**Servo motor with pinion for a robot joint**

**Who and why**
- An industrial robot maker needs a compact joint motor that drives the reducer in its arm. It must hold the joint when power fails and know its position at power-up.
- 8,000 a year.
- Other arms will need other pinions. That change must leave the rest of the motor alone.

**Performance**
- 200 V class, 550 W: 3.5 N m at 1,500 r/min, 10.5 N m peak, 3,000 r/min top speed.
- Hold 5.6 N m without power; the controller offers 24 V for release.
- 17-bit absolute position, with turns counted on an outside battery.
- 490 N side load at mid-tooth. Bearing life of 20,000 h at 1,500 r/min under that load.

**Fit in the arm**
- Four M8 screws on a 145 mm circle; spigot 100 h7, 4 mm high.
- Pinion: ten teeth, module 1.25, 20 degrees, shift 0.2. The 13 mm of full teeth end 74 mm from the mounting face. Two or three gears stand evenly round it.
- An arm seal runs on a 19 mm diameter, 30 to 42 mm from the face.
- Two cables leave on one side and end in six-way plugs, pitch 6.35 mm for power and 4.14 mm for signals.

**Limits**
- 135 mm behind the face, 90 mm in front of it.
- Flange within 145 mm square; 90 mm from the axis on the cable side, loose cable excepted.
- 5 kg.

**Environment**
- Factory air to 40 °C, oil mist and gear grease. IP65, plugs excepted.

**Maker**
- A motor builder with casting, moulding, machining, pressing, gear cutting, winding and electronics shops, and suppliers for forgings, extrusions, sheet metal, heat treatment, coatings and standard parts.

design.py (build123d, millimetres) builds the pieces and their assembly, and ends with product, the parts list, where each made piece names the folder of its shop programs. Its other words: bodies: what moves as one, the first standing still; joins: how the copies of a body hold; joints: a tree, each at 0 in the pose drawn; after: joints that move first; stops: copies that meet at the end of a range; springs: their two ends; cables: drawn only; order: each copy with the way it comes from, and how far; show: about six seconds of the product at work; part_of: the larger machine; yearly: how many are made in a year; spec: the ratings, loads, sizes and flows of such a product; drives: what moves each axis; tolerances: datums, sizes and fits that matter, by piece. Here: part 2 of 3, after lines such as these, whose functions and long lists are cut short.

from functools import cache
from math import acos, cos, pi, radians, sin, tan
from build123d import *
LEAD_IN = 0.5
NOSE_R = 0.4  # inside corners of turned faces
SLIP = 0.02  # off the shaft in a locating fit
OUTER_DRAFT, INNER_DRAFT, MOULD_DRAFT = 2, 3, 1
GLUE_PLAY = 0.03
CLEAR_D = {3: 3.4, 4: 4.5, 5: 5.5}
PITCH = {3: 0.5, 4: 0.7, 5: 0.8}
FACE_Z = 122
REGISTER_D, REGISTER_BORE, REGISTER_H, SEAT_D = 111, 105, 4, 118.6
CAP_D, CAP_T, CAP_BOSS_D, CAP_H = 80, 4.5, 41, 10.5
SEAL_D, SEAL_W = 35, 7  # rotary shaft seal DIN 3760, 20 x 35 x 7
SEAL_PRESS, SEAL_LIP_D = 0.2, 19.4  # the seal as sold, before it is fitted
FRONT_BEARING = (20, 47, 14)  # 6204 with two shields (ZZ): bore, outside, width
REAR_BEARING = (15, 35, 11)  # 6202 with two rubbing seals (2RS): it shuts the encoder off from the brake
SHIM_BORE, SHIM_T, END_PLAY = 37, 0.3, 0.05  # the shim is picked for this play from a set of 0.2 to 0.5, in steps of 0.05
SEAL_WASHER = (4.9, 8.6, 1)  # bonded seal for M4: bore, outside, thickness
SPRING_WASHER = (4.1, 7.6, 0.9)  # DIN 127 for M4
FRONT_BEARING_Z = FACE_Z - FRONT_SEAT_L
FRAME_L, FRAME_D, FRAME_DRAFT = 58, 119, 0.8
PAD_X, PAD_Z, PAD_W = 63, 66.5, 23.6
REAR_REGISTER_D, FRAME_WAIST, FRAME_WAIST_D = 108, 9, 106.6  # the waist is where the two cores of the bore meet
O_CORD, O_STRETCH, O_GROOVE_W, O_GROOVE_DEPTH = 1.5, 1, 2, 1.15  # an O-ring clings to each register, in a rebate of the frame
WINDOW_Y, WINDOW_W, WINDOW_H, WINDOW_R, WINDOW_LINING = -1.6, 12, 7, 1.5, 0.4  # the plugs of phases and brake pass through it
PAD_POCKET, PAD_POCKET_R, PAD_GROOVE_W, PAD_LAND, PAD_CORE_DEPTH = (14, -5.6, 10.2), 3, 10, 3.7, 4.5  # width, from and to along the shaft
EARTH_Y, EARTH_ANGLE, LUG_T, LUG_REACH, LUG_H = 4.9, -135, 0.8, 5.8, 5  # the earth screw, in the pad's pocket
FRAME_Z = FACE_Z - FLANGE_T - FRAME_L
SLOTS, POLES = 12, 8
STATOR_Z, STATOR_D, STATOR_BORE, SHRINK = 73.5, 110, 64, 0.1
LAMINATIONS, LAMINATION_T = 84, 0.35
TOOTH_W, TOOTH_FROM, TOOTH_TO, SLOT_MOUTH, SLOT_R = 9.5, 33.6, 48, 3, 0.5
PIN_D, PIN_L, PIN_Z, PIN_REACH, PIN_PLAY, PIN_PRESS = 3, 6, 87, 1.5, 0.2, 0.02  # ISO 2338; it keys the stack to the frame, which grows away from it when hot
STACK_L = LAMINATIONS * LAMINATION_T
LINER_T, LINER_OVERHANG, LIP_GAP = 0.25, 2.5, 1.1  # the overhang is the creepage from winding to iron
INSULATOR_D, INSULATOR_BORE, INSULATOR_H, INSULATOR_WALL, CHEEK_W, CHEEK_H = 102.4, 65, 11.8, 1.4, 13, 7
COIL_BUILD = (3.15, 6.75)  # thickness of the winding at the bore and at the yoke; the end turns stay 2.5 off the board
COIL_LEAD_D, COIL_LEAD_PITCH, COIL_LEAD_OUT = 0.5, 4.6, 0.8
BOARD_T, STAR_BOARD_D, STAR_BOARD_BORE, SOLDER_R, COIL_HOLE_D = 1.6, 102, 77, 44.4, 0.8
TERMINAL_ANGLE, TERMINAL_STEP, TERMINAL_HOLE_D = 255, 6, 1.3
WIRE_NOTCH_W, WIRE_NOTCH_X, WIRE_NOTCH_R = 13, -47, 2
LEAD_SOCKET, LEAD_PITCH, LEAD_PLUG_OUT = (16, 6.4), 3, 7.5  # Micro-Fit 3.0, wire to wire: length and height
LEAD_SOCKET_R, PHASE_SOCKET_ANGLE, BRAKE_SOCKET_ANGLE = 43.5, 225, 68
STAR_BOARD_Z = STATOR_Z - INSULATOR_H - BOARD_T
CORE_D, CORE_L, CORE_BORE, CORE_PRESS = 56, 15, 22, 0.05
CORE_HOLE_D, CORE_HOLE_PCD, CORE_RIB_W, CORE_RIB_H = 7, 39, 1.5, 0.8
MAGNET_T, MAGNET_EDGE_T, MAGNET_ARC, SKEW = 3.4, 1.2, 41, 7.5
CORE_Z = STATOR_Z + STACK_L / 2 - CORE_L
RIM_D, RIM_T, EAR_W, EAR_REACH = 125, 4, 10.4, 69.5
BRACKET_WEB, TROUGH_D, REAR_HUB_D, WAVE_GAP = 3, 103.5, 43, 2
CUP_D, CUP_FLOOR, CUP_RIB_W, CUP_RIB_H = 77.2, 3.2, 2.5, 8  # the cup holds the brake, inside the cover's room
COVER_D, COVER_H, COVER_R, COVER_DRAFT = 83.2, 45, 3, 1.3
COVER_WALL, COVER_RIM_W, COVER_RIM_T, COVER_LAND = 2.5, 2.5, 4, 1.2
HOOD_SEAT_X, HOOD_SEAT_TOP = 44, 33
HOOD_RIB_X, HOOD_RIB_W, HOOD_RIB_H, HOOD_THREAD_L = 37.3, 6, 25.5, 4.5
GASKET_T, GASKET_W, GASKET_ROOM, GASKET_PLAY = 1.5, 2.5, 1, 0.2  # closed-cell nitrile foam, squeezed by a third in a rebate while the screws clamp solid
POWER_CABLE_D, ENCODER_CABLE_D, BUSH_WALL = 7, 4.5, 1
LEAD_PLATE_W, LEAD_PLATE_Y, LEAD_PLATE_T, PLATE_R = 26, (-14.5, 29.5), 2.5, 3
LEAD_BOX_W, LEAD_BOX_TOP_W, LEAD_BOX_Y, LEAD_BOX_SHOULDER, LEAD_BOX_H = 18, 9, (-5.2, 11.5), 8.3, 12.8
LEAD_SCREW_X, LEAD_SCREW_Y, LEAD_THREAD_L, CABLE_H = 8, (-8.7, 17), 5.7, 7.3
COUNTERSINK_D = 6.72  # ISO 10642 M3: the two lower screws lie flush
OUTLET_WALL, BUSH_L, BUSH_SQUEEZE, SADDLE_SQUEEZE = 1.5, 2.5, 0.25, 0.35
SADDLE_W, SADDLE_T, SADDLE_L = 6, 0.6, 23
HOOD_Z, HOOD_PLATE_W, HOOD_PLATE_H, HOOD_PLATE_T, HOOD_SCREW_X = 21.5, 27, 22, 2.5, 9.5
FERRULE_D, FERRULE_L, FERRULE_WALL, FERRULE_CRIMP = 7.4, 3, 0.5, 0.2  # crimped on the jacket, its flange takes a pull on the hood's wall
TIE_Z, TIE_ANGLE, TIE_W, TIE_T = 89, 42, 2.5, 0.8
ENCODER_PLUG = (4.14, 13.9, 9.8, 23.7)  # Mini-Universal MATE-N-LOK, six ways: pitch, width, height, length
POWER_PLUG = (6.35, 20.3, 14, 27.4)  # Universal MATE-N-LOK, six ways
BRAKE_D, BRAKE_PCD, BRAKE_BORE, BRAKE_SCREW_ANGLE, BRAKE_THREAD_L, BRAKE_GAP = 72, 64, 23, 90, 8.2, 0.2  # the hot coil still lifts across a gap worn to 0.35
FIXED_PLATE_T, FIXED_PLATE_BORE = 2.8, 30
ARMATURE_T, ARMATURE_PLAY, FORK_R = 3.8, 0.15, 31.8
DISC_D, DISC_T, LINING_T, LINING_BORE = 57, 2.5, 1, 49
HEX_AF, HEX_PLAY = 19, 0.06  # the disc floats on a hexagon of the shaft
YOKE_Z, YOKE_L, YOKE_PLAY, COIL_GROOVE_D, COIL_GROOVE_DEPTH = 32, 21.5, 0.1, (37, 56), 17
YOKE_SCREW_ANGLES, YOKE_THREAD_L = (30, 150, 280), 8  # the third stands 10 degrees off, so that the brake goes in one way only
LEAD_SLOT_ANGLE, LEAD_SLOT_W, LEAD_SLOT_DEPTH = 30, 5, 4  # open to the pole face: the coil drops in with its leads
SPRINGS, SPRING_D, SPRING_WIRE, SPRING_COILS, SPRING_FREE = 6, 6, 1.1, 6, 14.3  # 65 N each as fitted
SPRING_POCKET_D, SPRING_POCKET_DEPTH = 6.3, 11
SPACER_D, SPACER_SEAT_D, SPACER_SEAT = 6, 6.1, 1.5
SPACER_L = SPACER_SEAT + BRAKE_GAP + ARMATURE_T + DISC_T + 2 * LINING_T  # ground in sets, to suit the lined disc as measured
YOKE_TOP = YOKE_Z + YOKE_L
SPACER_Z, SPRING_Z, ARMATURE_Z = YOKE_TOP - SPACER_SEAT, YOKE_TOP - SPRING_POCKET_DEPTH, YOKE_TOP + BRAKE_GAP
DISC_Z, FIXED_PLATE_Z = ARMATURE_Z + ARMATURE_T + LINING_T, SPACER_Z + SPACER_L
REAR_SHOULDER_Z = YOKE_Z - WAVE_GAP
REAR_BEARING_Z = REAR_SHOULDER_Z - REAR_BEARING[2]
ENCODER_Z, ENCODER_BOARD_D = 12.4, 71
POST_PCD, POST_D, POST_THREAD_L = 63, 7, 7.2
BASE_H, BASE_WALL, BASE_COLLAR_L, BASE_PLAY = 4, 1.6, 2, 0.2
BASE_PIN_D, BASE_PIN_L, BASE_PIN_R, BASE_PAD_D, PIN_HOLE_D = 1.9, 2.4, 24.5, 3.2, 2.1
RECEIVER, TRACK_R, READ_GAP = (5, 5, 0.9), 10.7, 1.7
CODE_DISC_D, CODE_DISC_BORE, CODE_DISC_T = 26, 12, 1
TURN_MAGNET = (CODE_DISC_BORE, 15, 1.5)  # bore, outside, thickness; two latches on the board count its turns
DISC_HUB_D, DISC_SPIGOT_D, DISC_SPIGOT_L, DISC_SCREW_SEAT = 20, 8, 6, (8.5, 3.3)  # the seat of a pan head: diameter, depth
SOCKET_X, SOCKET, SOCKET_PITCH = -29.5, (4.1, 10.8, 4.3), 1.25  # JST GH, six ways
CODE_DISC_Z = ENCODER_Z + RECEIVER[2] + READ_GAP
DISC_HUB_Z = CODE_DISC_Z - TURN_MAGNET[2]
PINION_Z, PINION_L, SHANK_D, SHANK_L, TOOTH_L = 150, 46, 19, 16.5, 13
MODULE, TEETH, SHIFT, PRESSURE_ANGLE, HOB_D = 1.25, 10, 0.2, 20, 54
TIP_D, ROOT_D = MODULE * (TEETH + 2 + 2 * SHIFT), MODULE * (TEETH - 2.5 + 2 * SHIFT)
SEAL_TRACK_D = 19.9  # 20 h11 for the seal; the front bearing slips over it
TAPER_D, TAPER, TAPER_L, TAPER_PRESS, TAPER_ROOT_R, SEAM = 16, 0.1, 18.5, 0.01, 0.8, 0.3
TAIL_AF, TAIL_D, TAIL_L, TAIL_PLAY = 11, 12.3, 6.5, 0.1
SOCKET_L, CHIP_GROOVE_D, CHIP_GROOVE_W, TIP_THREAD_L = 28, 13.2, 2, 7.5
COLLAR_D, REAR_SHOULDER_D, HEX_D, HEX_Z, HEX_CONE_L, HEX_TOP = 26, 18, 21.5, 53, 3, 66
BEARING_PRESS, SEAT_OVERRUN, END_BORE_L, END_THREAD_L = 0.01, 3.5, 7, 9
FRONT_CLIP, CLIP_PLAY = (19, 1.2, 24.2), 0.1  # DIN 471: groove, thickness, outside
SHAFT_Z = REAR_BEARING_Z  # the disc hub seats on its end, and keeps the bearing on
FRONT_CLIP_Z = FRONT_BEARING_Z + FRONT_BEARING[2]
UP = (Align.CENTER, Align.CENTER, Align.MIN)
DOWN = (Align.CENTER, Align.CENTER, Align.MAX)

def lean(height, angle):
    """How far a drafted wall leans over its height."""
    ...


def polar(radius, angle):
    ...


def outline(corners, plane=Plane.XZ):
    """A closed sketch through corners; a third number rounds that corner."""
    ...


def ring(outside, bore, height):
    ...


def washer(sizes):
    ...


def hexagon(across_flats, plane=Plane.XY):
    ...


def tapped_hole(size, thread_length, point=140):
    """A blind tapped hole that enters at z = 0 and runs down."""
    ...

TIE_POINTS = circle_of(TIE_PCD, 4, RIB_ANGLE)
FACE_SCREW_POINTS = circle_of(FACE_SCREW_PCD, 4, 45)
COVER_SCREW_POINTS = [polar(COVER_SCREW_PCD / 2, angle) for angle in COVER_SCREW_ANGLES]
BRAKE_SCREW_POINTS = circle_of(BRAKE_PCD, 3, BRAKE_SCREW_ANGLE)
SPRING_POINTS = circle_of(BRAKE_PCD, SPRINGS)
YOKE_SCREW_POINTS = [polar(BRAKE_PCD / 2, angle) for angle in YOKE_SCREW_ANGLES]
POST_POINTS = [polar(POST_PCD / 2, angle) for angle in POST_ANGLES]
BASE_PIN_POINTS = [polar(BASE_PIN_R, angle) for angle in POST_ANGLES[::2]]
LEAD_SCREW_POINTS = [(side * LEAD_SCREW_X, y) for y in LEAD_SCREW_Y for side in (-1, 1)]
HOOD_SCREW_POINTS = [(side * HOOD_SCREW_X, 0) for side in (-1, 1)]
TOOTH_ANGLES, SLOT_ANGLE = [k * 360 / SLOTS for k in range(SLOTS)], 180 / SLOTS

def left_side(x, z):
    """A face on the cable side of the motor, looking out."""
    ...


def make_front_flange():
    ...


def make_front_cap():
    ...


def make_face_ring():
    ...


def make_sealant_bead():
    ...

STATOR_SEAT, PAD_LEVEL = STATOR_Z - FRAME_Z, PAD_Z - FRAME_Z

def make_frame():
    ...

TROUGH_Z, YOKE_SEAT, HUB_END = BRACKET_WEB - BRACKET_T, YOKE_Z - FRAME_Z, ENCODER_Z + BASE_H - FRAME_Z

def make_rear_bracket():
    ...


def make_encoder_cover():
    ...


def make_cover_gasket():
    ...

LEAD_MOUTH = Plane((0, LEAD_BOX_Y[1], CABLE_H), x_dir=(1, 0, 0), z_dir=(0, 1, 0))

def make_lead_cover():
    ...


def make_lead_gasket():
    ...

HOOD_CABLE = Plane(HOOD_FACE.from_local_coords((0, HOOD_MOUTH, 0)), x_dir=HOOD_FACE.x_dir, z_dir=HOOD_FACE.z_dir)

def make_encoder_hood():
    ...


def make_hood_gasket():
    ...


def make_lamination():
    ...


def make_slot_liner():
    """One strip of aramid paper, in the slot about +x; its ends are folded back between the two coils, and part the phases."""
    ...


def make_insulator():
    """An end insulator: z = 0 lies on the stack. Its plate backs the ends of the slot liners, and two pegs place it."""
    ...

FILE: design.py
def make_coil():
    """260 turns on the tooth along +x; z = 0 is the middle of the stack."""
    width, height = TOOTH_W + 2 * LINER_T, STACK_L + 2 * LINER_OVERHANG
    with BuildPart() as coil:
        for x, build in zip((TOOTH_FROM + LINER_T, TOOTH_TO - LINER_T), COIL_BUILD):
            with BuildSketch(Plane.YZ.offset(x)):
                RectangleRounded(width + 2 * build, height + 2 * build, build + 0.5)
        loft(ruled=True)
        Box(STATOR_D, width, height, mode=Mode.SUBTRACT)
        with Locations([(SOLDER_R, side * COIL_LEAD_PITCH / 2, -height / 2 - 1) for side in (-1, 1)]):
            Cylinder(COIL_LEAD_D / 2, INSULATOR_H - LINER_OVERHANG - 1 + BOARD_T + COIL_LEAD_OUT, align=DOWN)
    return coil.part


COIL_LEAD_POINTS = [tuple(Vector(SOLDER_R, side * COIL_LEAD_PITCH / 2).rotate(Axis.Z, angle))[:2] for angle in TOOTH_ANGLES for side in (-1, 1)]
TERMINAL_ANGLES = [TERMINAL_ANGLE + k * TERMINAL_STEP for k in (1, 0, -1)]  # U, V, W
TERMINAL_POINTS = [polar(SOLDER_R, angle) for angle in TERMINAL_ANGLES]


def star_board_outline():
    with BuildSketch() as sketch:
        Circle(STAR_BOARD_D / 2)
        Circle(STAR_BOARD_BORE / 2, mode=Mode.SUBTRACT)
        with Locations((WIRE_NOTCH_X, 0)):  # the way of the leads, from the frame's window to under the board
            RectangleRounded(WIRE_NOTCH_W, WIRE_NOTCH_W, WIRE_NOTCH_R, align=(Align.MAX, Align.CENTER), mode=Mode.SUBTRACT)
    return sketch.sketch


def make_connection_board():
    with BuildPart() as board:
        extrude(star_board_outline(), BOARD_T)
        with Locations(COIL_LEAD_POINTS):
            Hole(COIL_HOLE_D / 2)
        with Locations(TERMINAL_POINTS):
            Hole(TERMINAL_HOLE_D / 2)
    return board.part


# ================================================================ rotor
def taper_r(depth):
    """The radius of the pinion's seat, this far inside the shaft."""
    return (TAPER_D - TAPER * depth) / 2


FRONT_SEAT_R, REAR_JOURNAL_R, CORE_SEAT_R = (FRONT_BEARING[0] + BEARING_PRESS) / 2, (REAR_BEARING[0] + BEARING_PRESS) / 2, (CORE_BORE + CORE_PRESS) / 2
CORE_TOP, SHAFT_L, SEAT_L = CORE_Z + 2 * CORE_L, PINION_Z - SHAFT_Z, TAPER_L + LEAD_IN
# half sections, from each end to the collar
SHAFT_REAR = [(r, z - SHAFT_Z, *more) for r, z, *more in [
    (REAR_JOURNAL_R - LEAD_IN, SHAFT_Z), (REAR_JOURNAL_R, SHAFT_Z + LEAD_IN), (REAR_JOURNAL_R, REAR_SHOULDER_Z, NOSE_R), (REAR_SHOULDER_D / 2, REAR_SHOULDER_Z),
    (REAR_SHOULDER_D / 2, HEX_Z), (HEX_D / 2, HEX_Z + HEX_CONE_L), (HEX_D / 2, CORE_Z - 1), (CORE_SEAT_R, CORE_Z), (CORE_SEAT_R, CORE_TOP, NOSE_R), (COLLAR_D / 2, CORE_TOP)]]
SHAFT_FRONT = [(r, z - SHAFT_Z, *more) for r, z, *more in [
    (SEAL_TRACK_D / 2 - 0.4, PINION_Z), (SEAL_TRACK_D / 2, PINION_Z - 0.8), (SEAL_TRACK_D / 2, FRONT_CLIP_Z + SEAT_OVERRUN + 0.5), (FRONT_SEAT_R, FRONT_CLIP_Z + SEAT_OVERRUN),
    (FRONT_SEAT_R, FRONT_BEARING_Z, NOSE_R), (COLLAR_D / 2, FRONT_BEARING_Z)]]
# the bores in its ends: for the disc hub, and for the pinion
SHAFT_END_BORE = [(DISC_SPIGOT_D / 2 + LEAD_IN, 0), (DISC_SPIGOT_D / 2, LEAD_IN), (DISC_SPIGOT_D / 2, END_BORE_L)]
SHAFT_SOCKET = [(TAPER_D / 2 + LEAD_IN, SHAFT_L), (taper_r(LEAD_IN), SHAFT_L - LEAD_IN), (taper_r(SEAT_L), SHAFT_L - SEAT_L), (TAIL_AF / 2 - 0.2, SHAFT_L - SEAT_L - 1)]
SOCKET_FLOOR, CLIP_GROOVE_Z, CLIP_GROOVE_W = SHAFT_L - SOCKET_L, FRONT_CLIP_Z - SHAFT_Z, FRONT_CLIP[1] + CLIP_PLAY


def make_shaft():
    with BuildPart() as shaft:
        revolve(outline([(0, END_BORE_L), *SHAFT_END_BORE[::-1], *SHAFT_REAR, *SHAFT_FRONT[::-1], *SHAFT_SOCKET, (0, SHAFT_SOCKET[-1][1])]), Axis.Z)
        with Locations((0, 0, CLIP_GROOVE_Z)):
            add(ring(COLLAR_D, FRONT_CLIP[0], CLIP_GROOVE_W), mode=Mode.SUBTRACT)
        # six flats for the brake disc
        with BuildSketch(Plane.XY.offset(HEX_Z - SHAFT_Z)):
            Circle(COLLAR_D / 2)
            add(hexagon(HEX_AF - HEX_PLAY), mode=Mode.SUBTRACT)
        extrude(amount=HEX_TOP - HEX_Z, mode=Mode.SUBTRACT)
        # the socket for the pinion's tail, with the broach's run-out
        extrude(hexagon(TAIL_AF, Plane.XY.offset(SOCKET_FLOOR)), SOCKET_L, mode=Mode.SUBTRACT)
        with Locations((0, 0, SOCKET_FLOOR)):
            Cylinder(CHIP_GROOVE_D / 2, CHIP_GROOVE_W, align=UP, mode=Mode.SUBTRACT)
            add(tapped_hole(4, TIP_THREAD_L), mode=Mode.SUBTRACT)
        with Locations(Location((0, 0, END_BORE_L), (180, 0, 0))):
            add(tapped_hole(4, END_THREAD_L), mode=Mode.SUBTRACT)
    return shaft.part


def chamfered_bore(diameter, length):
    """A through bore from z = 0 with a lead-in at each end."""
    r = diameter / 2
    return outline([(0, 0), (r + LEAD_IN, 0), (r, LEAD_IN), (r, length - LEAD_IN), (r + LEAD_IN, length), (0, length)])


def core_outline():
    with BuildSketch() as sketch:
        Circle(CORE_D / 2)
        with PolarLocations(CORE_D / 2, POLES, 180 / POLES):  # ribs that space the magnets
            Rectangle(2 * CORE_RIB_H, CORE_RIB_W)
    return sketch.sketch


def make_rotor_core():
    with BuildPart() as core:
        extrude(core_outline(), CORE_L)
        with PolarLocations(CORE_HOLE_PCD / 2, POLES):
            Hole(CORE_HOLE_D / 2)
        revolve(chamfered_bore(CORE_BORE, CORE_L), Axis.Z, mode=Mode.SUBTRACT)
    return core.part


def make_magnet():
    seat, half = CORE_D / 2 + 0.03, MAGNET_ARC / 2
    with BuildPart() as magnet:
        with BuildSketch():
            with BuildLine():
                inner = ThreePointArc(polar(seat, -half), (seat, 0), polar(seat, half))
                crown = ThreePointArc(polar(seat + MAGNET_EDGE_T, -half), (CORE_D / 2 + MAGNET_T, 0), polar(seat + MAGNET_EDGE_T, half))
                Line(inner @ 0, crown @ 0)
                Line(inner @ 1, crown @ 1)
            make_face()
        extrude(amount=CORE_L)
    return magnet.part


# ================================================================ pinion (z = 0 at the shaft's end)
BASE_R = MODULE * TEETH / 2 * cos(radians(PRESSURE_ANGLE))
PINION_OUTSIDE = [(TIP_D / 2 - LEAD_IN, PINION_L), (TIP_D / 2, PINION_L - LEAD_IN), (TIP_D / 2, SHANK_L + (SHANK_D - TIP_D) / 2, 1), (SHANK_D / 2, SHANK_L)]
TAIL_END = -TAPER_L - TAIL_L
PINION_TAPER = [(taper_r(TAPER_L - 0.3) + TAPER_PRESS / 2, 0.3 - TAPER_L), (taper_r(-SEAM) + TAPER_PRESS / 2, SEAM, TAPER_ROOT_R)]
PINION_SEAT = [(TAIL_AF / 2 - LEAD_IN, TAIL_END), (TAIL_D / 2, TAIL_END + 1), (TAIL_D / 2, -TAPER_L), (taper_r(TAPER_L) - 0.3, -TAPER_L), *PINION_TAPER,
               (SHANK_D / 2 - 0.2, SEAM), (SHANK_D / 2, SEAM + 0.2)]


def flank_point(radius):
    """A point on the involute flank of the tooth gap that lies about +x."""
    involute = lambda angle: tan(angle) - angle
    pressure = radians(PRESSURE_ANGLE)
    half_tooth = (pi / 2 + 2 * SHIFT * tan(pressure)) / TEETH + involute(pressure) - involute(acos(BASE_R / radius))
    return radius * cos(pi / TEETH - half_tooth), radius * sin(pi / TEETH - half_tooth)


def tooth_gap():
    """One gap, with the run-out that the hob leaves in the neck."""
    flank = [flank_point(BASE_R + (TIP_D / 2 + 0.5 - BASE_R) * k / 6) for k in range(7)]
    with BuildSketch(Plane.XY.offset(PINION_L - TOOTH_L)) as section:
        with BuildLine():
            upper, lower = Spline(flank), Spline([(x, -y) for x, y in flank])
            ThreePointArc(upper @ 0, (ROOT_D / 2, 0), lower @ 0)
            Line(upper @ 1, lower @ 1)
        make_face()
    with BuildPart() as gap:
        extrude(section.sketch, TOOTH_L + 1, dir=(0, 0, 1))
        revolve(section.sketch, Axis(((ROOT_D + HOB_D) / 2, 0, PINION_L - TOOTH_L), (0, -1, 0)), 30)
    return gap.part


def make_pinion():
    with BuildPart() as pinion:
        revolve(outline([(CLEAR_D[4] / 2, PINION_L), *PINION_OUTSIDE, *PINION_SEAT[::-1], (CLEAR_D[4] / 2, TAIL_END)]), Axis.Z)
        with PolarLocations(0, TEETH):
            add(tooth_gap(), mode=Mode.SUBTRACT)
        with BuildSketch(Plane.XY.offset(TAIL_END)):
            Circle(TAPER_D / 2)
            add(hexagon(TAIL_AF - TAIL_PLAY), mode=Mode.SUBTRACT)
        extrude(amount=TAIL_L, mode=Mode.SUBTRACT)
    return pinion.part


# ================================================================ brake
def make_fixed_plate():
    with BuildPart() as plate:
        add(ring(BRAKE_D, FIXED_PLATE_BORE, FIXED_PLATE_T))
        with Locations([(x, y, FIXED_PLATE_T) for x, y in BRAKE_SCREW_POINTS]):
            CounterSinkHole(CLEAR_D[3] / 2, COUNTERSINK_D / 2, counter_sink_angle=90)
    return plate.part


def make_armature():
    with BuildPart() as armature:
        with BuildSketch():
            Circle(BRAKE_D / 2)
            Circle(BRAKE_BORE / 2, mode=Mode.SUBTRACT)
            with PolarLocations(FORK_R + 5, 3, BRAKE_SCREW_ANGLE):  # forks that slide on the spacers
                SlotCenterToCenter(10, SPACER_D + ARMATURE_PLAY, mode=Mode.SUBTRACT)
        extrude(amount=ARMATURE_T)
    return armature.part


def make_brake_disc():
    with BuildPart() as disc:
        with BuildSketch():
            Circle(DISC_D / 2)
            add(hexagon(HEX_AF), mode=Mode.SUBTRACT)
        extrude(amount=DISC_T)
    return disc.part


YOKE_R = (BRAKE_D - YOKE_PLAY) / 2


def make_brake_yoke():
    with BuildPart() as yoke:
        revolve(outline([(0, 0), (YOKE_R - LEAD_IN, 0), (YOKE_R, LEAD_IN), (YOKE_R, YOKE_L - 0.2), (YOKE_R - 0.2, YOKE_L), (0, YOKE_L)]), Axis.Z)
        revolve(chamfered_bore(BRAKE_BORE, YOKE_L), Axis.Z, mode=Mode.SUBTRACT)
        with BuildSketch(Plane.XY.offset(YOKE_L)):
            Circle(COIL_GROOVE_D[1] / 2)
            Circle(COIL_GROOVE_D[0] / 2, mode=Mode.SUBTRACT)
        extrude(amount=-COIL_GROOVE_DEPTH, mode=Mode.SUBTRACT)
        with Locations(Rot(Z=LEAD_SLOT_ANGLE) * Pos(BRAKE_PCD / 2, 0, YOKE_L)):
            Box(BRAKE_D - COIL_GROOVE_D[1], LEAD_SLOT_W, LEAD_SLOT_DEPTH, align=DOWN, mode=Mode.SUBTRACT)
        with Locations([(x, y, YOKE_L) for x, y in SPRING_POINTS]):
            Hole(SPRING_POCKET_D / 2, SPRING_POCKET_DEPTH)
        with Locations([(x, y, YOKE_L - SPACER_SEAT) for x, y in BRAKE_SCREW_POINTS]):
            Cylinder(SPACER_SEAT_D / 2, SPACER_SEAT, align=UP, mode=Mode.SUBTRACT)
            add(tapped_hole(3, BRAKE_THREAD_L), mode=Mode.SUBTRACT)
        with Locations([Location((x, y, 0), (180, 0, 0)) for x, y in YOKE_SCREW_POINTS]):
            add(tapped_hole(4, YOKE_THREAD_L), mode=Mode.SUBTRACT)
    return yoke.part


def make_brake_spacer():
    return ring(SPACER_D, CLEAR_D[3], SPACER_L)


def make_brake_spring():
    # a coil spring, drawn as the tube that it fills
    return ring(SPRING_D, SPRING_D - 2 * SPRING_WIRE, SPRING_POCKET_DEPTH + BRAKE_GAP)


def make_brake_coil():
    return ring(COIL_GROOVE_D[1] - 0.2, COIL_GROOVE_D[0] + 0.2, COIL_GROOVE_DEPTH - 0.5)


def make_lining():
    return ring(DISC_D, LINING_BORE, LINING_T)


# ================================================================ encoder
def make_encoder_base():
    """z = 0 lies on the board. The collar centres in the rear bearing's seat and shuts the code disc in; two pins centre the board."""
    collar, plate, top = (REAR_BEARING[1] - BASE_PLAY) / 2, BASE_H - BASE_WALL, BASE_H + BASE_COLLAR_L
    with BuildPart() as base:
        with BuildSketch(Plane.XY.offset(plate)):
            Circle(REAR_HUB_D / 2)
            for x, y in POST_POINTS:
                SlotCenterPoint((0.75 * x, 0.75 * y), (x, y), POST_D + 1)
        extrude(amount=BASE_WALL)
        revolve(outline([(0, 0), (collar - lean(plate, OUTER_DRAFT), 0), (collar, plate), (collar, top - 0.4), (collar - 0.4, top), (0, top)]), Axis.Z)
        revolve(outline([(0, 0), (collar - BASE_WALL, 0), (collar - BASE_WALL - lean(top, MOULD_DRAFT), top), (0, top)]), Axis.Z, mode=Mode.SUBTRACT)
        for points, diameter in ((POST_POINTS, POST_D), (BASE_PIN_POINTS, BASE_PAD_D)):
            with Locations(points):
                Cone(diameter / 2, diameter / 2 + lean(plate, OUTER_DRAFT), plate, align=UP)
        with Locations(POST_POINTS):
            Cone(CLEAR_D[3] / 2 + lean(BASE_H, MOULD_DRAFT), CLEAR_D[3] / 2, BASE_H, align=UP, mode=Mode.SUBTRACT)
        with Locations(BASE_PIN_POINTS):
            Cylinder(BASE_PIN_D / 2, BASE_PIN_L, align=DOWN)
        chamfer(base.edges().group_by(Axis.Z)[0], 0.4)
    return base.part


# the pilot carries code disc and magnet, the collar keeps the rear bearing's inner ring on, and the spigot centres in the shaft
DISC_PILOT_R, DISC_SPIGOT_R = (CODE_DISC_BORE - GLUE_PLAY) / 2, (DISC_SPIGOT_D - SLIP) / 2
DISC_PILOT_L, DISC_COLLAR_Z = TURN_MAGNET[2] + CODE_DISC_T, REAR_BEARING_Z - DISC_HUB_Z
DISC_HUB_L = DISC_COLLAR_Z + DISC_SPIGOT_L
DISC_HUB_OUTSIDE = [(DISC_SPIGOT_R - LEAD_IN, DISC_HUB_L), (DISC_SPIGOT_R, DISC_HUB_L - LEAD_IN), (DISC_SPIGOT_R, DISC_COLLAR_Z, 0.2), (DISC_HUB_D / 2, DISC_COLLAR_Z)]
DISC_HUB_SEAT = [(DISC_PILOT_R - 0.3, 0), (DISC_PILOT_R, 0.3), (DISC_PILOT_R, DISC_PILOT_L, 0.2), (DISC_HUB_D / 2, DISC_PILOT_L)]


def make_disc_hub():
    with BuildPart() as hub:
        revolve(outline([(CLEAR_D[4] / 2, 0), *DISC_HUB_SEAT, *DISC_HUB_OUTSIDE[::-1], (CLEAR_D[4] / 2, DISC_HUB_L)]), Axis.Z)
        Cylinder(DISC_SCREW_SEAT[0] / 2, DISC_SCREW_SEAT[1], align=UP, mode=Mode.SUBTRACT)
    return hub.part


BOARD_SCREW_POINTS, BOARD_PIN_POINTS = ([(x, -y) for x, y in points] for points in (POST_POINTS, BASE_PIN_POINTS))  # the board lies face down
BOARD_SCREW_D = 3.2


def encoder_board_outline():
    with BuildSketch() as sketch:
        Circle(ENCODER_BOARD_D / 2)
    return sketch.sketch


def make_encoder_board():
    with BuildPart() as board:
        extrude(encoder_board_outline(), BOARD_T)
        with Locations(BOARD_SCREW_POINTS):
            Hole(BOARD_SCREW_D / 2)
        with Locations(BOARD_PIN_POINTS):
            Hole(PIN_HOLE_D / 2)
    return board.part


def make_code_disc():
    with BuildPart() as disc:
        add(ring(CODE_DISC_D, CODE_DISC_BORE, CODE_DISC_T))
        chamfer(disc.edges().filter_by(GeomType.CIRCLE), 0.2)
    return disc.part


def make_receiver():
    with BuildPart() as receiver:
        Box(*RECEIVER, align=UP)
    return receiver.part


def make_socket():
    """A side-entry socket whose mouth looks toward -x; the slot in its roof keys the plug, whose latch drops into a window."""
    depth, width, height = SOCKET
    with BuildPart() as socket:
        Box(depth, width, height, align=UP)
        with Locations((-1, 0, 0.8)):
            Box(depth, width - 1.8, height - 1.8, align=UP, mode=Mode.SUBTRACT)
            Box(depth, 3, height - 1.2, align=UP, mode=Mode.SUBTRACT)
        with Locations((-0.5, 0, height)):
            Box(1.2, 2.2, 1, mode=Mode.SUBTRACT)
    return socket.part


def make_board_plug():
    depth, width, height = SOCKET
    with BuildPart() as plug:
        with Locations((depth / 2 - 1, 0, 0.8)):
            Box(5.7, width - 1.8, height - 1.8, align=(Align.MAX, Align.CENTER, Align.MIN))
            Box(5.7, 3, height - 1.2, align=(Align.MAX, Align.CENTER, Align.MIN))
        extrude(outline([(-1, height - 0.4), (0, height - 0.4), (-1, height - 0.05)]), 1, both=True)
    return plug.part


# ================================================================ standard parts
def make_cap_screw(size, length):
    """ISO 4762."""
    head, key, tip = {3: 5.5, 4: 7, 5: 8.5}[size], size - 1 if size > 3 else 2.5, 0.12 * size
    with BuildPart() as screw:
        revolve(outline([(0, -length), (size / 2 - tip, -length), (size / 2, tip - length), (size / 2, 0), (head / 2, 0), (head / 2, 0.9 * size), (head / 2 - 0.1 * size, size), (0, size)]), Axis.Z)
        with BuildSketch(Plane.XY.offset(size)):
            RegularPolygon(key / 2, 6, major_radius=False)
        extrude(amount=-0.55 * size, mode=Mode.SUBTRACT)
    return screw.part


def make_pan_screw(size, length):
    """ISO 7045."""
    head, height, tip = *{3: (5.6, 2.4), 4: (8, 3.1)}[size], 0.12 * size
    with BuildPart() as screw:
        revolve(outline([(0, -length), (size / 2 - tip, -length), (size / 2, tip - length), (size / 2, 0), (head / 2, 0), (head / 2, height, 0.55 * height), (0, height)]), Axis.Z)
        with BuildSketch(Plane.XY.offset(height)):
            Rectangle(size, size / 5)
            Rectangle(size / 5, size)
        extrude(amount=-0.55 * height, mode=Mode.SUBTRACT)
    return screw.part


def make_countersunk_screw(size, length):
    """ISO 10642."""
    head, sunk, tip = 2.24 * size, 0.62 * size, 0.1 * size
    with BuildPart() as screw:
        revolve(outline([(0, -length), (size / 2 - tip, -length), (size / 2, tip - length), (size / 2, -sunk), (head / 2, 0), (0, 0)]), Axis.Z)
        with BuildSketch():
            RegularPolygon(size / 3, 6, major_radius=False)
        extrude(amount=-0.4 * size, mode=Mode.SUBTRACT)
    return screw.part


def make_pin():
    with BuildPart() as pin:
        Cylinder(PIN_D / 2, PIN_L, align=UP)
        chamfer(pin.edges().filter_by(GeomType.CIRCLE), 0.3)
    return pin.part


def make_o_ring(register):
    """As it sits, stretched on its register."""
    with BuildPart() as o_ring:
        Torus((register + O_CORD) / 2, O_CORD / 2)
    return o_ring.part


def make_bearing_ring(sizes, inner):
    """One ring of a shielded ball bearing; the outer one stands with its shields and the row of balls, which runs in the inner one's groove."""
    # balls and cage are drawn as one ring
    bore, outside, width = sizes
    r, middle, land, ball = bore / 2, bore / 2 + 0.16 * (outside - bore), outside / 2 - 0.12 * (outside - bore), 0.14 * (outside - bore)
    with BuildPart() as bearing:
        if inner:
            revolve(outline([(r + 0.5, 0), (middle, 0), (middle, width), (r + 0.5, width), (r, width - 0.5), (r, 0.5)]), Axis.Z)
        else:
            revolve(outline([(middle + 0.05, 0.4), (land, 0.4), (land, 0), (outside / 2 - 0.3, 0), (outside / 2, 0.3), (outside / 2, width - 0.3), (outside / 2 - 0.3, width),
                             (land, width), (land, width - 0.4), (middle + 0.05, width - 0.4)]), Axis.Z)
        with Locations((0, 0, width / 2)):
            Torus((bore + outside) / 4, ball + 0.03 * inner, mode=Mode.SUBTRACT if inner else Mode.ADD)
    return bearing.part


def make_shaft_seal():
    lip, outer = SEAL_LIP_D / 2, (SEAL_D + SEAL_PRESS) / 2
    face = [(r, SEAL_W - sunk) for groove in (outer - 1.6, outer - 4) for r, sunk in ((groove, 0), (groove - 0.2, 0.3), (groove - 0.6, 0.3), (groove - 0.8, 0))]
    with BuildPart() as seal:
        revolve(outline([(outer - 1.5, 0), (outer - LEAD_IN, 0), (outer, LEAD_IN), (outer, SEAL_W), *face, (lip + 1.6, SEAL_W), (lip, SEAL_W - 1.2), (lip + 1, SEAL_W - 2.5),
                         (lip, 2), (lip + 0.8, 1), (lip + 2.6, 1), (lip + 2.6, SEAL_W - 1.8), (outer - 1.5, SEAL_W - 1.8)]), Axis.Z)
    return seal.part


def make_circlip(sizes):
    # drawn without its lugs
    groove, thickness, outside = sizes
    with BuildPart() as clip:
        with BuildSketch():
            Circle(outside / 2)
            Circle(groove / 2, mode=Mode.SUBTRACT)
            Rectangle(outside, 2, align=(Align.MAX, Align.CENTER), mode=Mode.SUBTRACT)
        extrude(amount=thickness)
    return clip.part


def make_bush(cable, length):
    """A rubber cable bush; z = 0 is the outside of the wall."""
    inner, outer = cable / 2, cable / 2 + BUSH_WALL + BUSH_SQUEEZE
    with BuildPart() as bush:
        revolve(outline([(inner, -length), (outer - 0.3, -length), (outer, 0.3 - length), (outer, 0), (outer + 0.05, 0), (outer + 0.05, 1.5, 0.6), (inner, 1.5)]), Axis.Z)
    return bush.part


def make_window_grommet():
    """It lines the frame's window; z = 0 is the floor of the pad's pocket."""
    # a strip whose ends meet, drawn closed
    with BuildPart() as grommet:
        with BuildSketch():
            RectangleRounded(WINDOW_W, WINDOW_H, WINDOW_R)
            offset(amount=-WINDOW_LINING, mode=Mode.SUBTRACT)
        extrude(amount=REAR_REGISTER_D / 2 + PAD_CORE_DEPTH - PAD_X)
    return grommet.part


def make_ferrule():
    """As crimped; z = 0 is the face of its flange."""
    inner = ENCODER_CABLE_D / 2 - FERRULE_CRIMP
    with BuildPart() as ferrule:
        revolve(outline([(inner, 0), (FERRULE_D / 2, 0), (FERRULE_D / 2, -FERRULE_WALL), (inner + FERRULE_WALL, -FERRULE_WALL), (inner + FERRULE_WALL, -FERRULE_L), (inner, -FERRULE_L)]), Axis.Z)
    return ferrule.part


def make_saddle():
    # two shells that the screws draw onto the jacket, drawn shut as one piece
    inner, rise = POWER_CABLE_D / 2 - SADDLE_SQUEEZE, CABLE_H - LEAD_PLATE_T
    with BuildPart() as saddle:
        with BuildSketch(Plane.XZ):
            Rectangle(SADDLE_L, SADDLE_T, align=(Align.CENTER, Align.MIN))
            Rectangle(2 * (inner + SADDLE_T), rise, align=(Align.CENTER, Align.MIN))
            with Locations((0, rise)):
                Circle(inner + SADDLE_T)
                Circle(inner, mode=Mode.SUBTRACT)
        extrude(amount=SADDLE_W / 2, both=True)
        with Locations([(side * LEAD_SCREW_X, 0) for side in (-1, 1)]):
            Hole(CLEAR_D[3] / 2)
    return saddle.part


def make_cable_tie():
    """Round both cables; the thick one passes through the origin."""
    span = POWER_CABLE_D + ENCODER_CABLE_D
    with BuildPart() as tie:
        with BuildSketch():
            with Locations((-ENCODER_CABLE_D / 2, 0)):
                SlotOverall(span + 2 * TIE_T, POWER_CABLE_D + 2 * TIE_T)
                with Locations((0, POWER_CABLE_D / 2 + 2)):
                    Rectangle(4.5, 3.5)
                SlotOverall(span, POWER_CABLE_D, mode=Mode.SUBTRACT)
        extrude(amount=TIE_W / 2, both=True)
    return tie.part


def make_earth_lug():
    """A ring terminal whose barrel is bent up."""
    with BuildPart() as lug:
        with BuildSketch():
            Circle(4)
            SlotCenterPoint((LUG_REACH / 2, 0), (LUG_REACH, 0), 3)
            Circle(2.15, mode=Mode.SUBTRACT)
        extrude(amount=LUG_T)
        with Locations((LUG_REACH, 0, 0)):
            Cylinder(1.4, LUG_H, align=UP)
    return lug.part


def lead_plug_body(ways):
    """It lies as in its socket; the rib on its back is the key."""
    length, height = LEAD_SOCKET
    with BuildPart() as body:
        with Locations((-length / 2 - LEAD_PLUG_OUT, 0, 1.2)):
            Box(LEAD_PLUG_OUT + 7, ways * LEAD_PITCH + 0.7, height - 2.4, align=(Align.MIN, Align.CENTER, Align.MIN))
            Box(LEAD_PLUG_OUT + 7, 3.4, height - 1.9, align=(Align.MIN, Align.CENTER, Align.MIN))
    return body.part


def make_lead_socket(ways):
    """A socket on flying leads, whose mouth looks toward -x; the plug's latch drops into the window in its roof."""
    # contacts are left out
    length, height = LEAD_SOCKET
    with BuildPart() as socket:
        Box(length, ways * LEAD_PITCH + 2.3, height, align=UP)
        add(lead_plug_body(ways), mode=Mode.SUBTRACT)
        with Locations((-length / 2 + 3, 0, height)):
            Box(2, 2.6, 2, mode=Mode.SUBTRACT)
    return socket.part

def make_lead_plug(ways):
    length, height = LEAD_SOCKET
    catch = 2.1 - length / 2
    with BuildPart() as plug:
        add(lead_plug_body(ways))
        extrude(outline([(catch, height - 0.7), (catch + 1.7, height - 0.7), (catch, height - 0.3)]), 1.2, both=True)
    return plug.part


def make_plug(sizes):
    """A keyed nylon plug housing that lies on the floor; the wires enter at x = 0."""
    # contacts and latches are left out
    pitch, width, height, length = sizes
    with BuildPart() as plug:
        Box(length - 9, width, height, align=(Align.MIN, Align.CENTER, Align.MIN))
        chamfer(plug.edges().filter_by(Axis.X), 0.5)
        with BuildSketch(Plane.YZ.offset(length - 9)):
            with Locations((0, height / 2)):
                Rectangle(width - 1.6, height - 1.6)
                with GridLocations(pitch, pitch, 3, 2):
                    Circle(0.29 * pitch, mode=Mode.SUBTRACT)
            with Locations((-width / 2 + 0.8, 0.8)):
                Rectangle(1.2, 1.2, rotation=45, mode=Mode.SUBTRACT)
        extrude(amount=9)
    return plug.part


# ================================================================ assembly
PAD = left_side(PAD_X, PAD_Z).location
HOOD = left_side(HOOD_SEAT_X, HOOD_Z).location
CABLE_X = -PAD_X - CABLE_H
TIE = Location((CABLE_X, 0, TIE_Z), (0, 0, TIE_ANGLE))
EARTH = PAD * Location((0, EARTH_Y, -PAD_CORE_DEPTH), (0, 0, EARTH_ANGLE))
PHASE_SOCKET = Rot(Z=PHASE_SOCKET_ANGLE) * Pos(LEAD_SOCKET_R, 0, STAR_BOARD_Z) * Rot(Z=90) * Rot(X=180)  # under the connection board
BRAKE_SOCKET = Rot(Z=BRAKE_SOCKET_ANGLE) * Pos(LEAD_SOCKET_R, -LEAD_PLUG_OUT / 2, FRAME_Z + TROUGH_Z) * Rot(Z=-90)  # in the bracket's trough
ENCODER_PLUG_AT, POWER_PLUG_AT = (-87.7, -53.5, 0), (-140, -95, 0)


def hanging(x, y, z):
    """Turned over: a screw's shank points up."""
    return Location((x, y, z), (180, 0, 0))


if __name__ == "__main__":
    lamination, insulator, liner, coil = make_lamination(), make_insulator(), make_slot_liner(), make_coil()
    core, magnet, spacer, spring, lining = make_rotor_core(), make_magnet(), make_brake_spacer(), make_brake_spring(), make_lining()
    face_screw, frame_screw, brake_screw = make_cap_screw(4, 12), make_cap_screw(5, 65), make_countersunk_screw(3, 20)
    short_screw, board_screw = make_cap_screw(4, 10), make_cap_screw(3, 12)
    hood_screw, clamp_screw, lead_cover_screw = make_pan_screw(3, 6), make_pan_screw(3, 8), make_countersunk_screw(3, 6)
    seal_washer = washer(SEAL_WASHER)
    assembly = Compound(children=[
        Location((0, 0, FRAME_Z)) * make_frame(),  # Frame-1
        Location((0, 0, FRAME_Z + FRAME_L - O_GROOVE_DEPTH / 2)) * make_o_ring(REGISTER_D),  # Front O-ring-1
        Location((0, 0, FRAME_Z + O_GROOVE_DEPTH / 2)) * make_o_ring(REAR_REGISTER_D),  # Rear O-ring-1
        Location((0, 0, FACE_Z)) * make_front_flange(),  # Front flange-1
        Location((0, 0, FACE_Z)) * make_front_cap(),  # Front cap-1
        Location((0, 0, FACE_Z)) * make_face_ring(),  # Face ring-1
        Location((0, 0, FACE_Z + CAP_T)) * make_sealant_bead(),  # Sealant bead-1
        Location((0, 0, FACE_Z + CAP_H - SEAL_W)) * make_shaft_seal(),  # Shaft seal-1
        *[Location((x, y, FACE_Z + CAP_T)) * seal_washer for x, y in FACE_SCREW_POINTS],  # Face screw washer
        *[Location((x, y, FACE_Z + CAP_T + SEAL_WASHER[2])) * face_screw for x, y in FACE_SCREW_POINTS],  # Face screw
        Location((0, 0, FRONT_CLIP_Z)) * ring(FRONT_BEARING[1] - 0.2, SHIM_BORE, SHIM_T),  # Bearing shim-1
        Location((0, 0, FRONT_BEARING_Z)) * make_bearing_ring(FRONT_BEARING, False),  # Front bearing outer ring-1
        Location((0, 0, FRONT_BEARING_Z)) * make_bearing_ring(FRONT_BEARING, True),  # Front bearing inner ring-1
        Location((0, 0, REAR_BEARING_Z)) * make_bearing_ring(REAR_BEARING, False),  # Rear bearing outer ring-1
        Location((0, 0, REAR_BEARING_Z)) * make_bearing_ring(REAR_BEARING, True),  # Rear bearing inner ring-1
        Location((0, 0, REAR_SHOULDER_Z)) * ring(REAR_BEARING[1] - 0.5, REAR_BEARING[1] - 6, WAVE_GAP),  # Wave washer-1
        *[Location((0, 0, STATOR_Z + k * LAMINATION_T)) * lamination for k in range(LAMINATIONS)],  # Stator lamination
        left_side(STATOR_D / 2 - PIN_REACH, PIN_Z).location * make_pin(),  # Stator pin-1
        Location((0, 0, STATOR_Z + STACK_L)) * insulator,  # Insulator-1
        hanging(0, 0, STATOR_Z) * insulator,  # Insulator-2
        *[Location((0, 0, STATOR_Z - LINER_OVERHANG), (0, 0, angle + SLOT_ANGLE)) * liner for angle in TOOTH_ANGLES],  # Slot liner
        *[Location((0, 0, STATOR_Z + STACK_L / 2), (0, 0, angle)) * coil for angle in TOOTH_ANGLES],  # Stator coil
        Location((0, 0, STAR_BOARD_Z)) * make_connection_board(),  # Connection board-1
        PHASE_SOCKET * make_lead_socket(3),  # Phase socket-1
        PHASE_SOCKET * make_lead_plug(3),  # Phase plug-1
        PAD * Pos(0, WINDOW_Y, -PAD_CORE_DEPTH) * make_window_grommet(),  # Window grommet-1
        EARTH * make_earth_lug(),  # Earth lug-1
        EARTH * Pos(Z=LUG_T) * washer(SPRING_WASHER),  # Spring washer-1
        EARTH * Pos(Z=LUG_T + SPRING_WASHER[2]) * make_pan_screw(4, 6),  # Earth screw-1
        Location((0, 0, SHAFT_Z)) * make_shaft(),  # Shaft-1
        *[Location((0, 0, CORE_Z + row * CORE_L), (0, 0, row * SKEW)) * core for row in (0, 1)],  # Rotor core
        *[Location((0, 0, CORE_Z + row * CORE_L), (0, 0, row * SKEW + k * 360 / POLES)) * magnet for row in (0, 1) for k in range(POLES)],  # Rotor magnet
        Location((0, 0, FRONT_CLIP_Z)) * make_circlip(FRONT_CLIP),  # Bearing circlip-1
        Location((0, 0, PINION_Z)) * make_pinion(),  # Pinion-1
        Location((0, 0, PINION_Z + PINION_L)) * make_cap_screw(4, 80),  # Tip screw with thread lock-1
        Location((0, 0, FRAME_Z)) * make_rear_bracket(),  # Rear bracket-1
        *[hanging(x, y, FRAME_Z - RIM_T) * frame_screw for x, y in TIE_POINTS],  # Frame screw
        Location((0, 0, YOKE_Z)) * make_brake_yoke(),  # Brake yoke-1
        Location((0, 0, YOKE_TOP - COIL_GROOVE_DEPTH)) * make_brake_coil(),  # Brake coil-1
        *[Location((x, y, SPRING_Z)) * spring for x, y in SPRING_POINTS],  # Brake spring
        *[Location((x, y, SPACER_Z)) * spacer for x, y in BRAKE_SCREW_POINTS],  # Brake spacer
        Location((0, 0, ARMATURE_Z)) * make_armature(),  # Brake armature-1
        Location((0, 0, DISC_Z)) * make_brake_disc(),  # Brake disc-1
        *[Location((0, 0, z)) * lining for z in (DISC_Z - LINING_T, DISC_Z + DISC_T)],  # Brake lining
        Location((0, 0, FIXED_PLATE_Z)) * make_fixed_plate(),  # Brake fixed plate-1
        *[Location((x, y, FIXED_PLATE_Z + FIXED_PLATE_T)) * brake_screw for x, y in BRAKE_SCREW_POINTS],  # Brake screw with thread lock
        *[hanging(x, y, YOKE_Z - CUP_FLOOR) * seal_washer for x, y in YOKE_SCREW_POINTS],  # Yoke screw washer
        *[hanging(x, y, YOKE_Z - CUP_FLOOR - SEAL_WASHER[2]) * short_screw for x, y in YOKE_SCREW_POINTS],  # Yoke screw with thread lock
        BRAKE_SOCKET * make_lead_socket(2),  # Brake socket-1
        BRAKE_SOCKET * make_lead_plug(2),  # Brake plug-1
        Location((0, 0, DISC_HUB_Z)) * make_disc_hub(),  # Disc hub-1
        Location((0, 0, CODE_DISC_Z)) * make_code_disc(),  # Encoder code disc-1
        Location((0, 0, DISC_HUB_Z)) * washer(TURN_MAGNET),  # Turn magnet-1
        hanging(0, 0, DISC_HUB_Z + DISC_SCREW_SEAT[1]) * make_pan_screw(4, 16),  # Disc screw with thread lock-1
        Location((0, 0, ENCODER_Z)) * make_encoder_base(),  # Encoder base-1
        hanging(0, 0, ENCODER_Z) * make_encoder_board(),  # Encoder board-1
        Location((TRACK_R, 0, ENCODER_Z)) * make_receiver(),  # Encoder receiver-1
        hanging(SOCKET_X, 0, ENCODER_Z - BOARD_T) * make_socket(),  # Board socket-1
        hanging(SOCKET_X, 0, ENCODER_Z - BOARD_T) * make_board_plug(),  # Board plug-1
        *[hanging(x, y, ENCODER_Z - BOARD_T) * board_screw for x, y in POST_POINTS],  # Board screw
        Location((0, 0, COVER_H - GASKET_ROOM)) * make_cover_gasket(),  # Cover gasket-1
        Location((0, 0, 0)) * make_encoder_cover(),  # Encoder cover-1
        *[hanging(x, y, COVER_H - COVER_RIM_T) * short_screw for x, y in COVER_SCREW_POINTS],  # Cover screw
        HOOD * Pos(Z=GASKET_ROOM - GASKET_T) * make_hood_gasket(),  # Hood gasket-1
        HOOD * make_encoder_hood(),  # Encoder hood-1
        HOOD * HOOD_CABLE.location * make_bush(ENCODER_CABLE_D, OUTLET_WALL),  # Encoder cable grommet-1
        HOOD * HOOD_CABLE.offset(-OUTLET_WALL).location * make_ferrule(),  # Cable ferrule-1
        *[HOOD * Pos(x, y, HOOD_PLATE_T) * hood_screw for x, y in HOOD_SCREW_POINTS],  # Hood screw
        PAD * Pos(Z=-GASKET_ROOM) * make_lead_gasket(),  # Lead gasket-1
        PAD * make_lead_cover(),  # Lead cover-1
        *[PAD * Pos(x, y, LEAD_PLATE_T) * lead_cover_screw for x, y in LEAD_SCREW_POINTS[:2]],  # Lead cover screw
        PAD * LEAD_MOUTH.location * make_bush(POWER_CABLE_D, BUSH_L),  # Power cable grommet-1
        PAD * Pos(0, LEAD_SCREW_Y[1], LEAD_PLATE_T) * make_saddle(),  # Cable clamp-1
        *[PAD * Pos(x, y, LEAD_PLATE_T + SADDLE_T) * clamp_screw for x, y in LEAD_SCREW_POINTS[2:]],  # Clamp screw
        TIE * make_cable_tie(),  # Cable tie-1
        Location(ENCODER_PLUG_AT) * make_plug(ENCODER_PLUG),  # Encoder plug-1
        Location(POWER_PLUG_AT) * make_plug(POWER_PLUG),  # Power plug-1
    ])


def made(name, material, finish, **more):
    return {name: {"folder": name.lower().replace(" ", "_"), "material": material, "finish": finish, **more}}


def bought(name, sold_as, material=None, finish=None, grams=None, **more):
    return {name: {key: value for key, value in {"bought": sold_as, "material": material, "finish": finish, "grams": grams, **more}.items() if value is not None}}


def copies(name, count, first=1):
    return [f"{name}-{k}" for k in range(first, first + count)]


def threads(size, ends):
    return [{"male": False, "d": size, "pitch": PITCH[size], "from": list(a), "to": list(b)} for a, b in ends]


def put(names, way=None, travel=None, **more):
    return {"put": [names] if isinstance(names, str) else names, **({"from": way, "travel": travel} if way else {}), **more}


def fit(radius, z, size, **more):
    return {"at": [radius, 0, z], "size": size, **more}


def level(radius, z, band):
    return {"at": [radius, 0, z], "place": band}


def limits(seat, register, *features):
    return {"general": "ISO 2768-mK", "datums": [seat, register], "features": list(features)}


def wire(diameter, colour, *points):
    """A cable on the fixed body, through (point, direction) pairs."""
    return {"d": diameter, "finish": colour, "through": [["stator", [round(v, 2) for v in point], [round(v, 3) for v in way]] for point, way in points]}


ABOVE, BELOW, LEFT, RIGHT = [0, 0, 1], [0, 0, -1], [-1, 0, 0], [1, 0, 0]
DIE_CAST, BLACK, BLACKENED = "aluminium A380", "#1c1c1e paint", "blackened steel"
BONDED_SEAL = "bonded seal washer for M4, 4.9 x 8.6 x 1, steel with a nitrile lip"
LAMINATION_COPIES, LINERS = copies("Stator lamination", LAMINATIONS), copies("Slot liner", SLOTS)
COILS, MAGNETS = copies("Stator coil", SLOTS), copies("Rotor magnet", 2 * POLES)

# ---------------------------------------------------------------- wiring
PHASE_WIRE_D, BRAKE_WIRE_D, SIGNAL_WIRE_D = 1.5, 1, 0.7
JACKET_END = PAD_Z + LEAD_BOX_Y[1] - BUSH_L
HOOD_OUT = Plane(HOOD * HOOD_CABLE.location)
HOOD_IN, HOOD_WAY = HOOD_OUT.offset(-OUTLET_WALL - FERRULE_L).origin, HOOD_OUT.z_dir
THIN_AT_TIE = (TIE * Pos(-(POWER_CABLE_D + ENCODER_CABLE_D) / 2, 0)).position
PLUG_WAYS = [(column * POWER_PLUG[0], row * POWER_PLUG[0] / 2) for row in (1, -1) for column in (1, 0, -1)]
POWER_INLET, ENCODER_TAIL = Vector(POWER_PLUG_AT) + (0, 0, POWER_PLUG[2] / 2), Vector(ENCODER_PLUG_AT) + (0, 0, ENCODER_PLUG[2] / 2)
POWER_TAIL = POWER_INLET - (35, 0, 0)
LOOP_X, LOOP_R, LOOP_Z = -19, 9, (3.1, 4.1)  # slack on the cover's floor, so that the cover comes off before the plug is pulled
PLUG_END_X, CURL_R = SOCKET_X - 4.65, (ENCODER_Z - BOARD_T - 2 - LOOP_Z[1]) / 2
PHASE_COLOURS = ("red plastic", "white plastic", "blue plastic")


def lead_end(socket, end, across):
    """Where a wire leaves the plug (end -1) or its socket (end 1), and the way from plug to socket."""
    x = LEAD_SOCKET[0] / 2 if end > 0 else -LEAD_SOCKET[0] / 2 - LEAD_PLUG_OUT
    return (socket * Pos(x, across * LEAD_PITCH, LEAD_SOCKET[1] / 2)).position, Plane(socket).x_dir


def through_window(y, row):
    """From one of the two rows of cores in the power cable's jacket, through the frame's window and the board's notch."""
    return [((CABLE_X + 0.7 * row, 0.45 * y, JACKET_END), (0, 0.03 * y, -1)), ((-PAD_X - 1, y, PAD_Z - 0.5), (1, 0, -0.15)), ((-57, y, PAD_Z - 1.7), (1, 0, -0.4)),
            ((-51.5, y, STAR_BOARD_Z + 0.6), (1, 0, -0.9))]


def along(radius, angle, z, sense):
    """A point on a circle about the shaft, and the way round it."""
    return (*polar(radius, angle), z), (*polar(sense, angle + 90), 0)


power_cable = wire(POWER_CABLE_D, "black rubber", ((CABLE_X, 0, JACKET_END), ABOVE), ((CABLE_X, 0, TIE_Z), ABOVE), ((-76.3, 0, 102.8), (-0.7, 0, 0.7)), ((-92, 0, 108.3), LEFT),
                   ((-165, -8, 78), (-0.75, -0.2, -0.65)), ((-208, -58, 14), (0, -0.9, -0.35)), (POWER_TAIL, RIGHT))
encoder_cable = wire(ENCODER_CABLE_D, "black rubber", (HOOD_IN, HOOD_WAY), (HOOD_OUT.offset(1.5).origin, HOOD_WAY), ((-63, -4.5, 33.5), (-0.35, -0.4, 0.85)), ((-70, -11.3, 57), (-0.28, -0.05, 1)),
                     ((-74.4, -10.1, 76), (-0.1, 0.4, 1)), (THIN_AT_TIE, (-0.25, 0.2, 1)), ((-80.3, -3.4, 97.4), (-0.75, -0.03, 0.65)), ((-97, -4.5, 101.2), (-1, -0.1, 0)),
                     ((-143, -14, 68), (-0.5, -0.3, -0.8)), ((-138, -44, 14), (0.55, -0.45, -0.7)), (ENCODER_TAIL - (12, 0, 0), RIGHT), (ENCODER_TAIL, RIGHT))
tails = [wire(PHASE_WIRE_D if k < 4 else BRAKE_WIRE_D, colour + " plastic", (POWER_TAIL + (0, y * 0.3, z * 0.33), RIGHT), (POWER_INLET + (0, y, z), RIGHT))
         for k, ((y, z), colour) in enumerate(zip(PLUG_WAYS, ("red", "white", "blue", "green", "black", "black")))]
phases = [wire(PHASE_WIRE_D, colour, *through_window(-2.6 - 1.8 * k, 1 if k else -1), along(46 + 2.2 * k, 193 + k, 56.7, 1), lead_end(PHASE_SOCKET, -1, k)) for k, colour in zip((1, 0, -1), PHASE_COLOURS)]
phase_leads = [wire(PHASE_WIRE_D, colour, lead_end(PHASE_SOCKET, 1, k), along(SOLDER_R + 0.5 + 1.4 * k, angle - 6, 55.6 - 0.2 * k, 1), ((*point, STAR_BOARD_Z), ABOVE))
               for k, angle, point, colour in zip((1, 0, -1), TERMINAL_ANGLES, TERMINAL_POINTS, PHASE_COLOURS)]
earth = wire(PHASE_WIRE_D, "green plastic", ((CABLE_X, 2.4, JACKET_END), (0, 0.1, -1)), ((EARTH * Pos(LUG_REACH, 0, LUG_H)).position, RIGHT))
# the brake's pair runs a quarter of the way round, so that it can be plugged in with the bracket held off the frame
brake_pair = [wire(BRAKE_WIRE_D, "black plastic", *through_window(1.4 + 1.2 * k, 2 * k), along(44 + 1.2 * k, 168, 57.4, -1), along(41.5 + 1.2 * k, 140, 57.4, -1), along(42 + 1.2 * k, 110, 55, -1),
                   lead_end(BRAKE_SOCKET, -1, k)) for k in (-0.5, 0.5)]
LEAD_SLOT = Rot(Z=LEAD_SLOT_ANGLE) * Pos(Z=YOKE_TOP - LEAD_SLOT_DEPTH + 1.5)
brake_leads = [wire(BRAKE_WIRE_D, "black plastic", lead_end(BRAKE_SOCKET, 1, k), *[((LEAD_SLOT * Pos(x, -1.4 * k)).position, -Plane(LEAD_SLOT).x_dir) for x in (YOKE_R - 1, COIL_GROOVE_D[1] / 2 - 0.1)])
               for k in (-0.5, 0.5)]
signals = [wire(SIGNAL_WIRE_D, colour + " plastic", (HOOD_IN - (0, k * 0.72, 0), -HOOD_WAY), ((-HOOD_SEAT_X + 1, -k * 0.8, HOOD_Z - 2.3), (1, 0, -0.15)), ((-39.3, -k * 0.8, HOOD_Z - 7), BELOW),
                ((-39.3, -k * 0.8, 6.5), BELOW), ((-35.8, -k * 0.8, LOOP_Z[0]), RIGHT), ((-32, -k * 0.8, LOOP_Z[0]), RIGHT), ((LOOP_X, -LOOP_R - k * 0.8, LOOP_Z[0]), RIGHT),
                ((LOOP_X + LOOP_R + k * 0.8, 0, LOOP_Z[1]), (0, 1, 0)), ((LOOP_X, LOOP_R + k * 0.8, LOOP_Z[1]), LEFT),
                ((PLUG_END_X, k * SOCKET_PITCH, LOOP_Z[1]), LEFT), ((PLUG_END_X - CURL_R, k * SOCKET_PITCH, LOOP_Z[1] + CURL_R), ABOVE), ((PLUG_END_X, k * SOCKET_PITCH, LOOP_Z[1] + 2 * CURL_R), RIGHT))
           for k, colour in zip((-2.5, -1.5, -0.5, 0.5, 1.5, 2.5), ("red", "black", "orange", "grey", "blue", "white"))]

product = {
    "name": "AC servo motor for a robot joint, with brake, absolute encoder and pinion",
    "yearly": 8000,
    "part_of": "industrial robot arm",
    "pieces": {
        **made("Frame", DIE_CAST, BLACK, threads=threads(3, [((-PAD_X, -x, PAD_LEVEL + y), (LEAD_THREAD_L - PAD_X, -x, PAD_LEVEL + y)) for x, y in LEAD_SCREW_POINTS])
               + threads(4, [((PAD_CORE_DEPTH - PAD_X, 0, PAD_LEVEL + EARTH_Y), (-REAR_REGISTER_D / 2, 0, PAD_LEVEL + EARTH_Y))])),
        **made("Front flange", DIE_CAST, "aluminium"),
        **made("Front cap", DIE_CAST, "aluminium"),
        **made("Rear bracket", DIE_CAST, BLACK),
        **made("Encoder cover", DIE_CAST, BLACK, threads=threads(3, [((-HOOD_SEAT_X, -x, HOOD_Z), (HOOD_THREAD_L - HOOD_SEAT_X, -x, HOOD_Z)) for x, _ in HOOD_SCREW_POINTS])),
        **made("Face ring", "rubber NBR", "black rubber"),
        **made("Stator lamination", "electrical steel M270-35A", "steel"),
        **made("Insulator", "PBT-GF30 V0", "#d8d2bd plastic"),
        **made("Connection board", "FR4", "green plastic"),
        **made("Shaft", "alloy steel 42CrMo4", "steel"),
        **made("Rotor core", "sintered steel", "steel"),
        **made("Pinion", "case-hardening steel 16MnCr5", "steel"),
        **made("Brake fixed plate", "steel DC01", "steel"),
        **made("Brake armature", "steel DC01", "steel"),
        **made("Brake disc", "stainless steel 304", "steel"),
        **made("Brake yoke", "mild steel S235", "zinc steel"),
        **made("Brake spacer", "stainless steel 303", "steel"),
        **made("Brake spring", "spring steel", "steel"),
        **made("Encoder base", "PPS-GF40", "black plastic"),
        **made("Disc hub", "aluminium 6061-T6", "aluminium"),
        **made("Encoder board", "FR4", "green plastic"),
        **made("Lead cover", "PBT-GF30 V0", "black plastic"),
        **made("Encoder hood", "PBT-GF30 V0", "black plastic"),
        **made("Cover gasket", "foam", "black rubber"),
        **made("Lead gasket", "foam", "black rubber"),
        **made("Hood gasket", "foam", "black rubber"),
        # only the wire is bought: the maker winds it in place, and each coil is drawn as one solid
        # four in parallel carry 4.5 A at 7.1 A/mm2: 0.74 ohm a phase, 59 W hot
        **bought("Stator coil", "enamelled copper wire 0.45 class F, 260 turns wound on the tooth, 200 V", "copper", "copper", 39),
        # only the paper is bought: the maker cuts and creases it from the roll, and folds its ends in after winding
        **bought("Slot liner", "aramid slot paper 0.25 class H, 34.4 wide", "aramid paper", "#e6dcc0 plastic", 0.7),
        **bought("Rotor magnet", "sintered NdFeB arc magnet N38UH 20 x 15 x 3.4", "NdFeB", "nickel", 6.3),
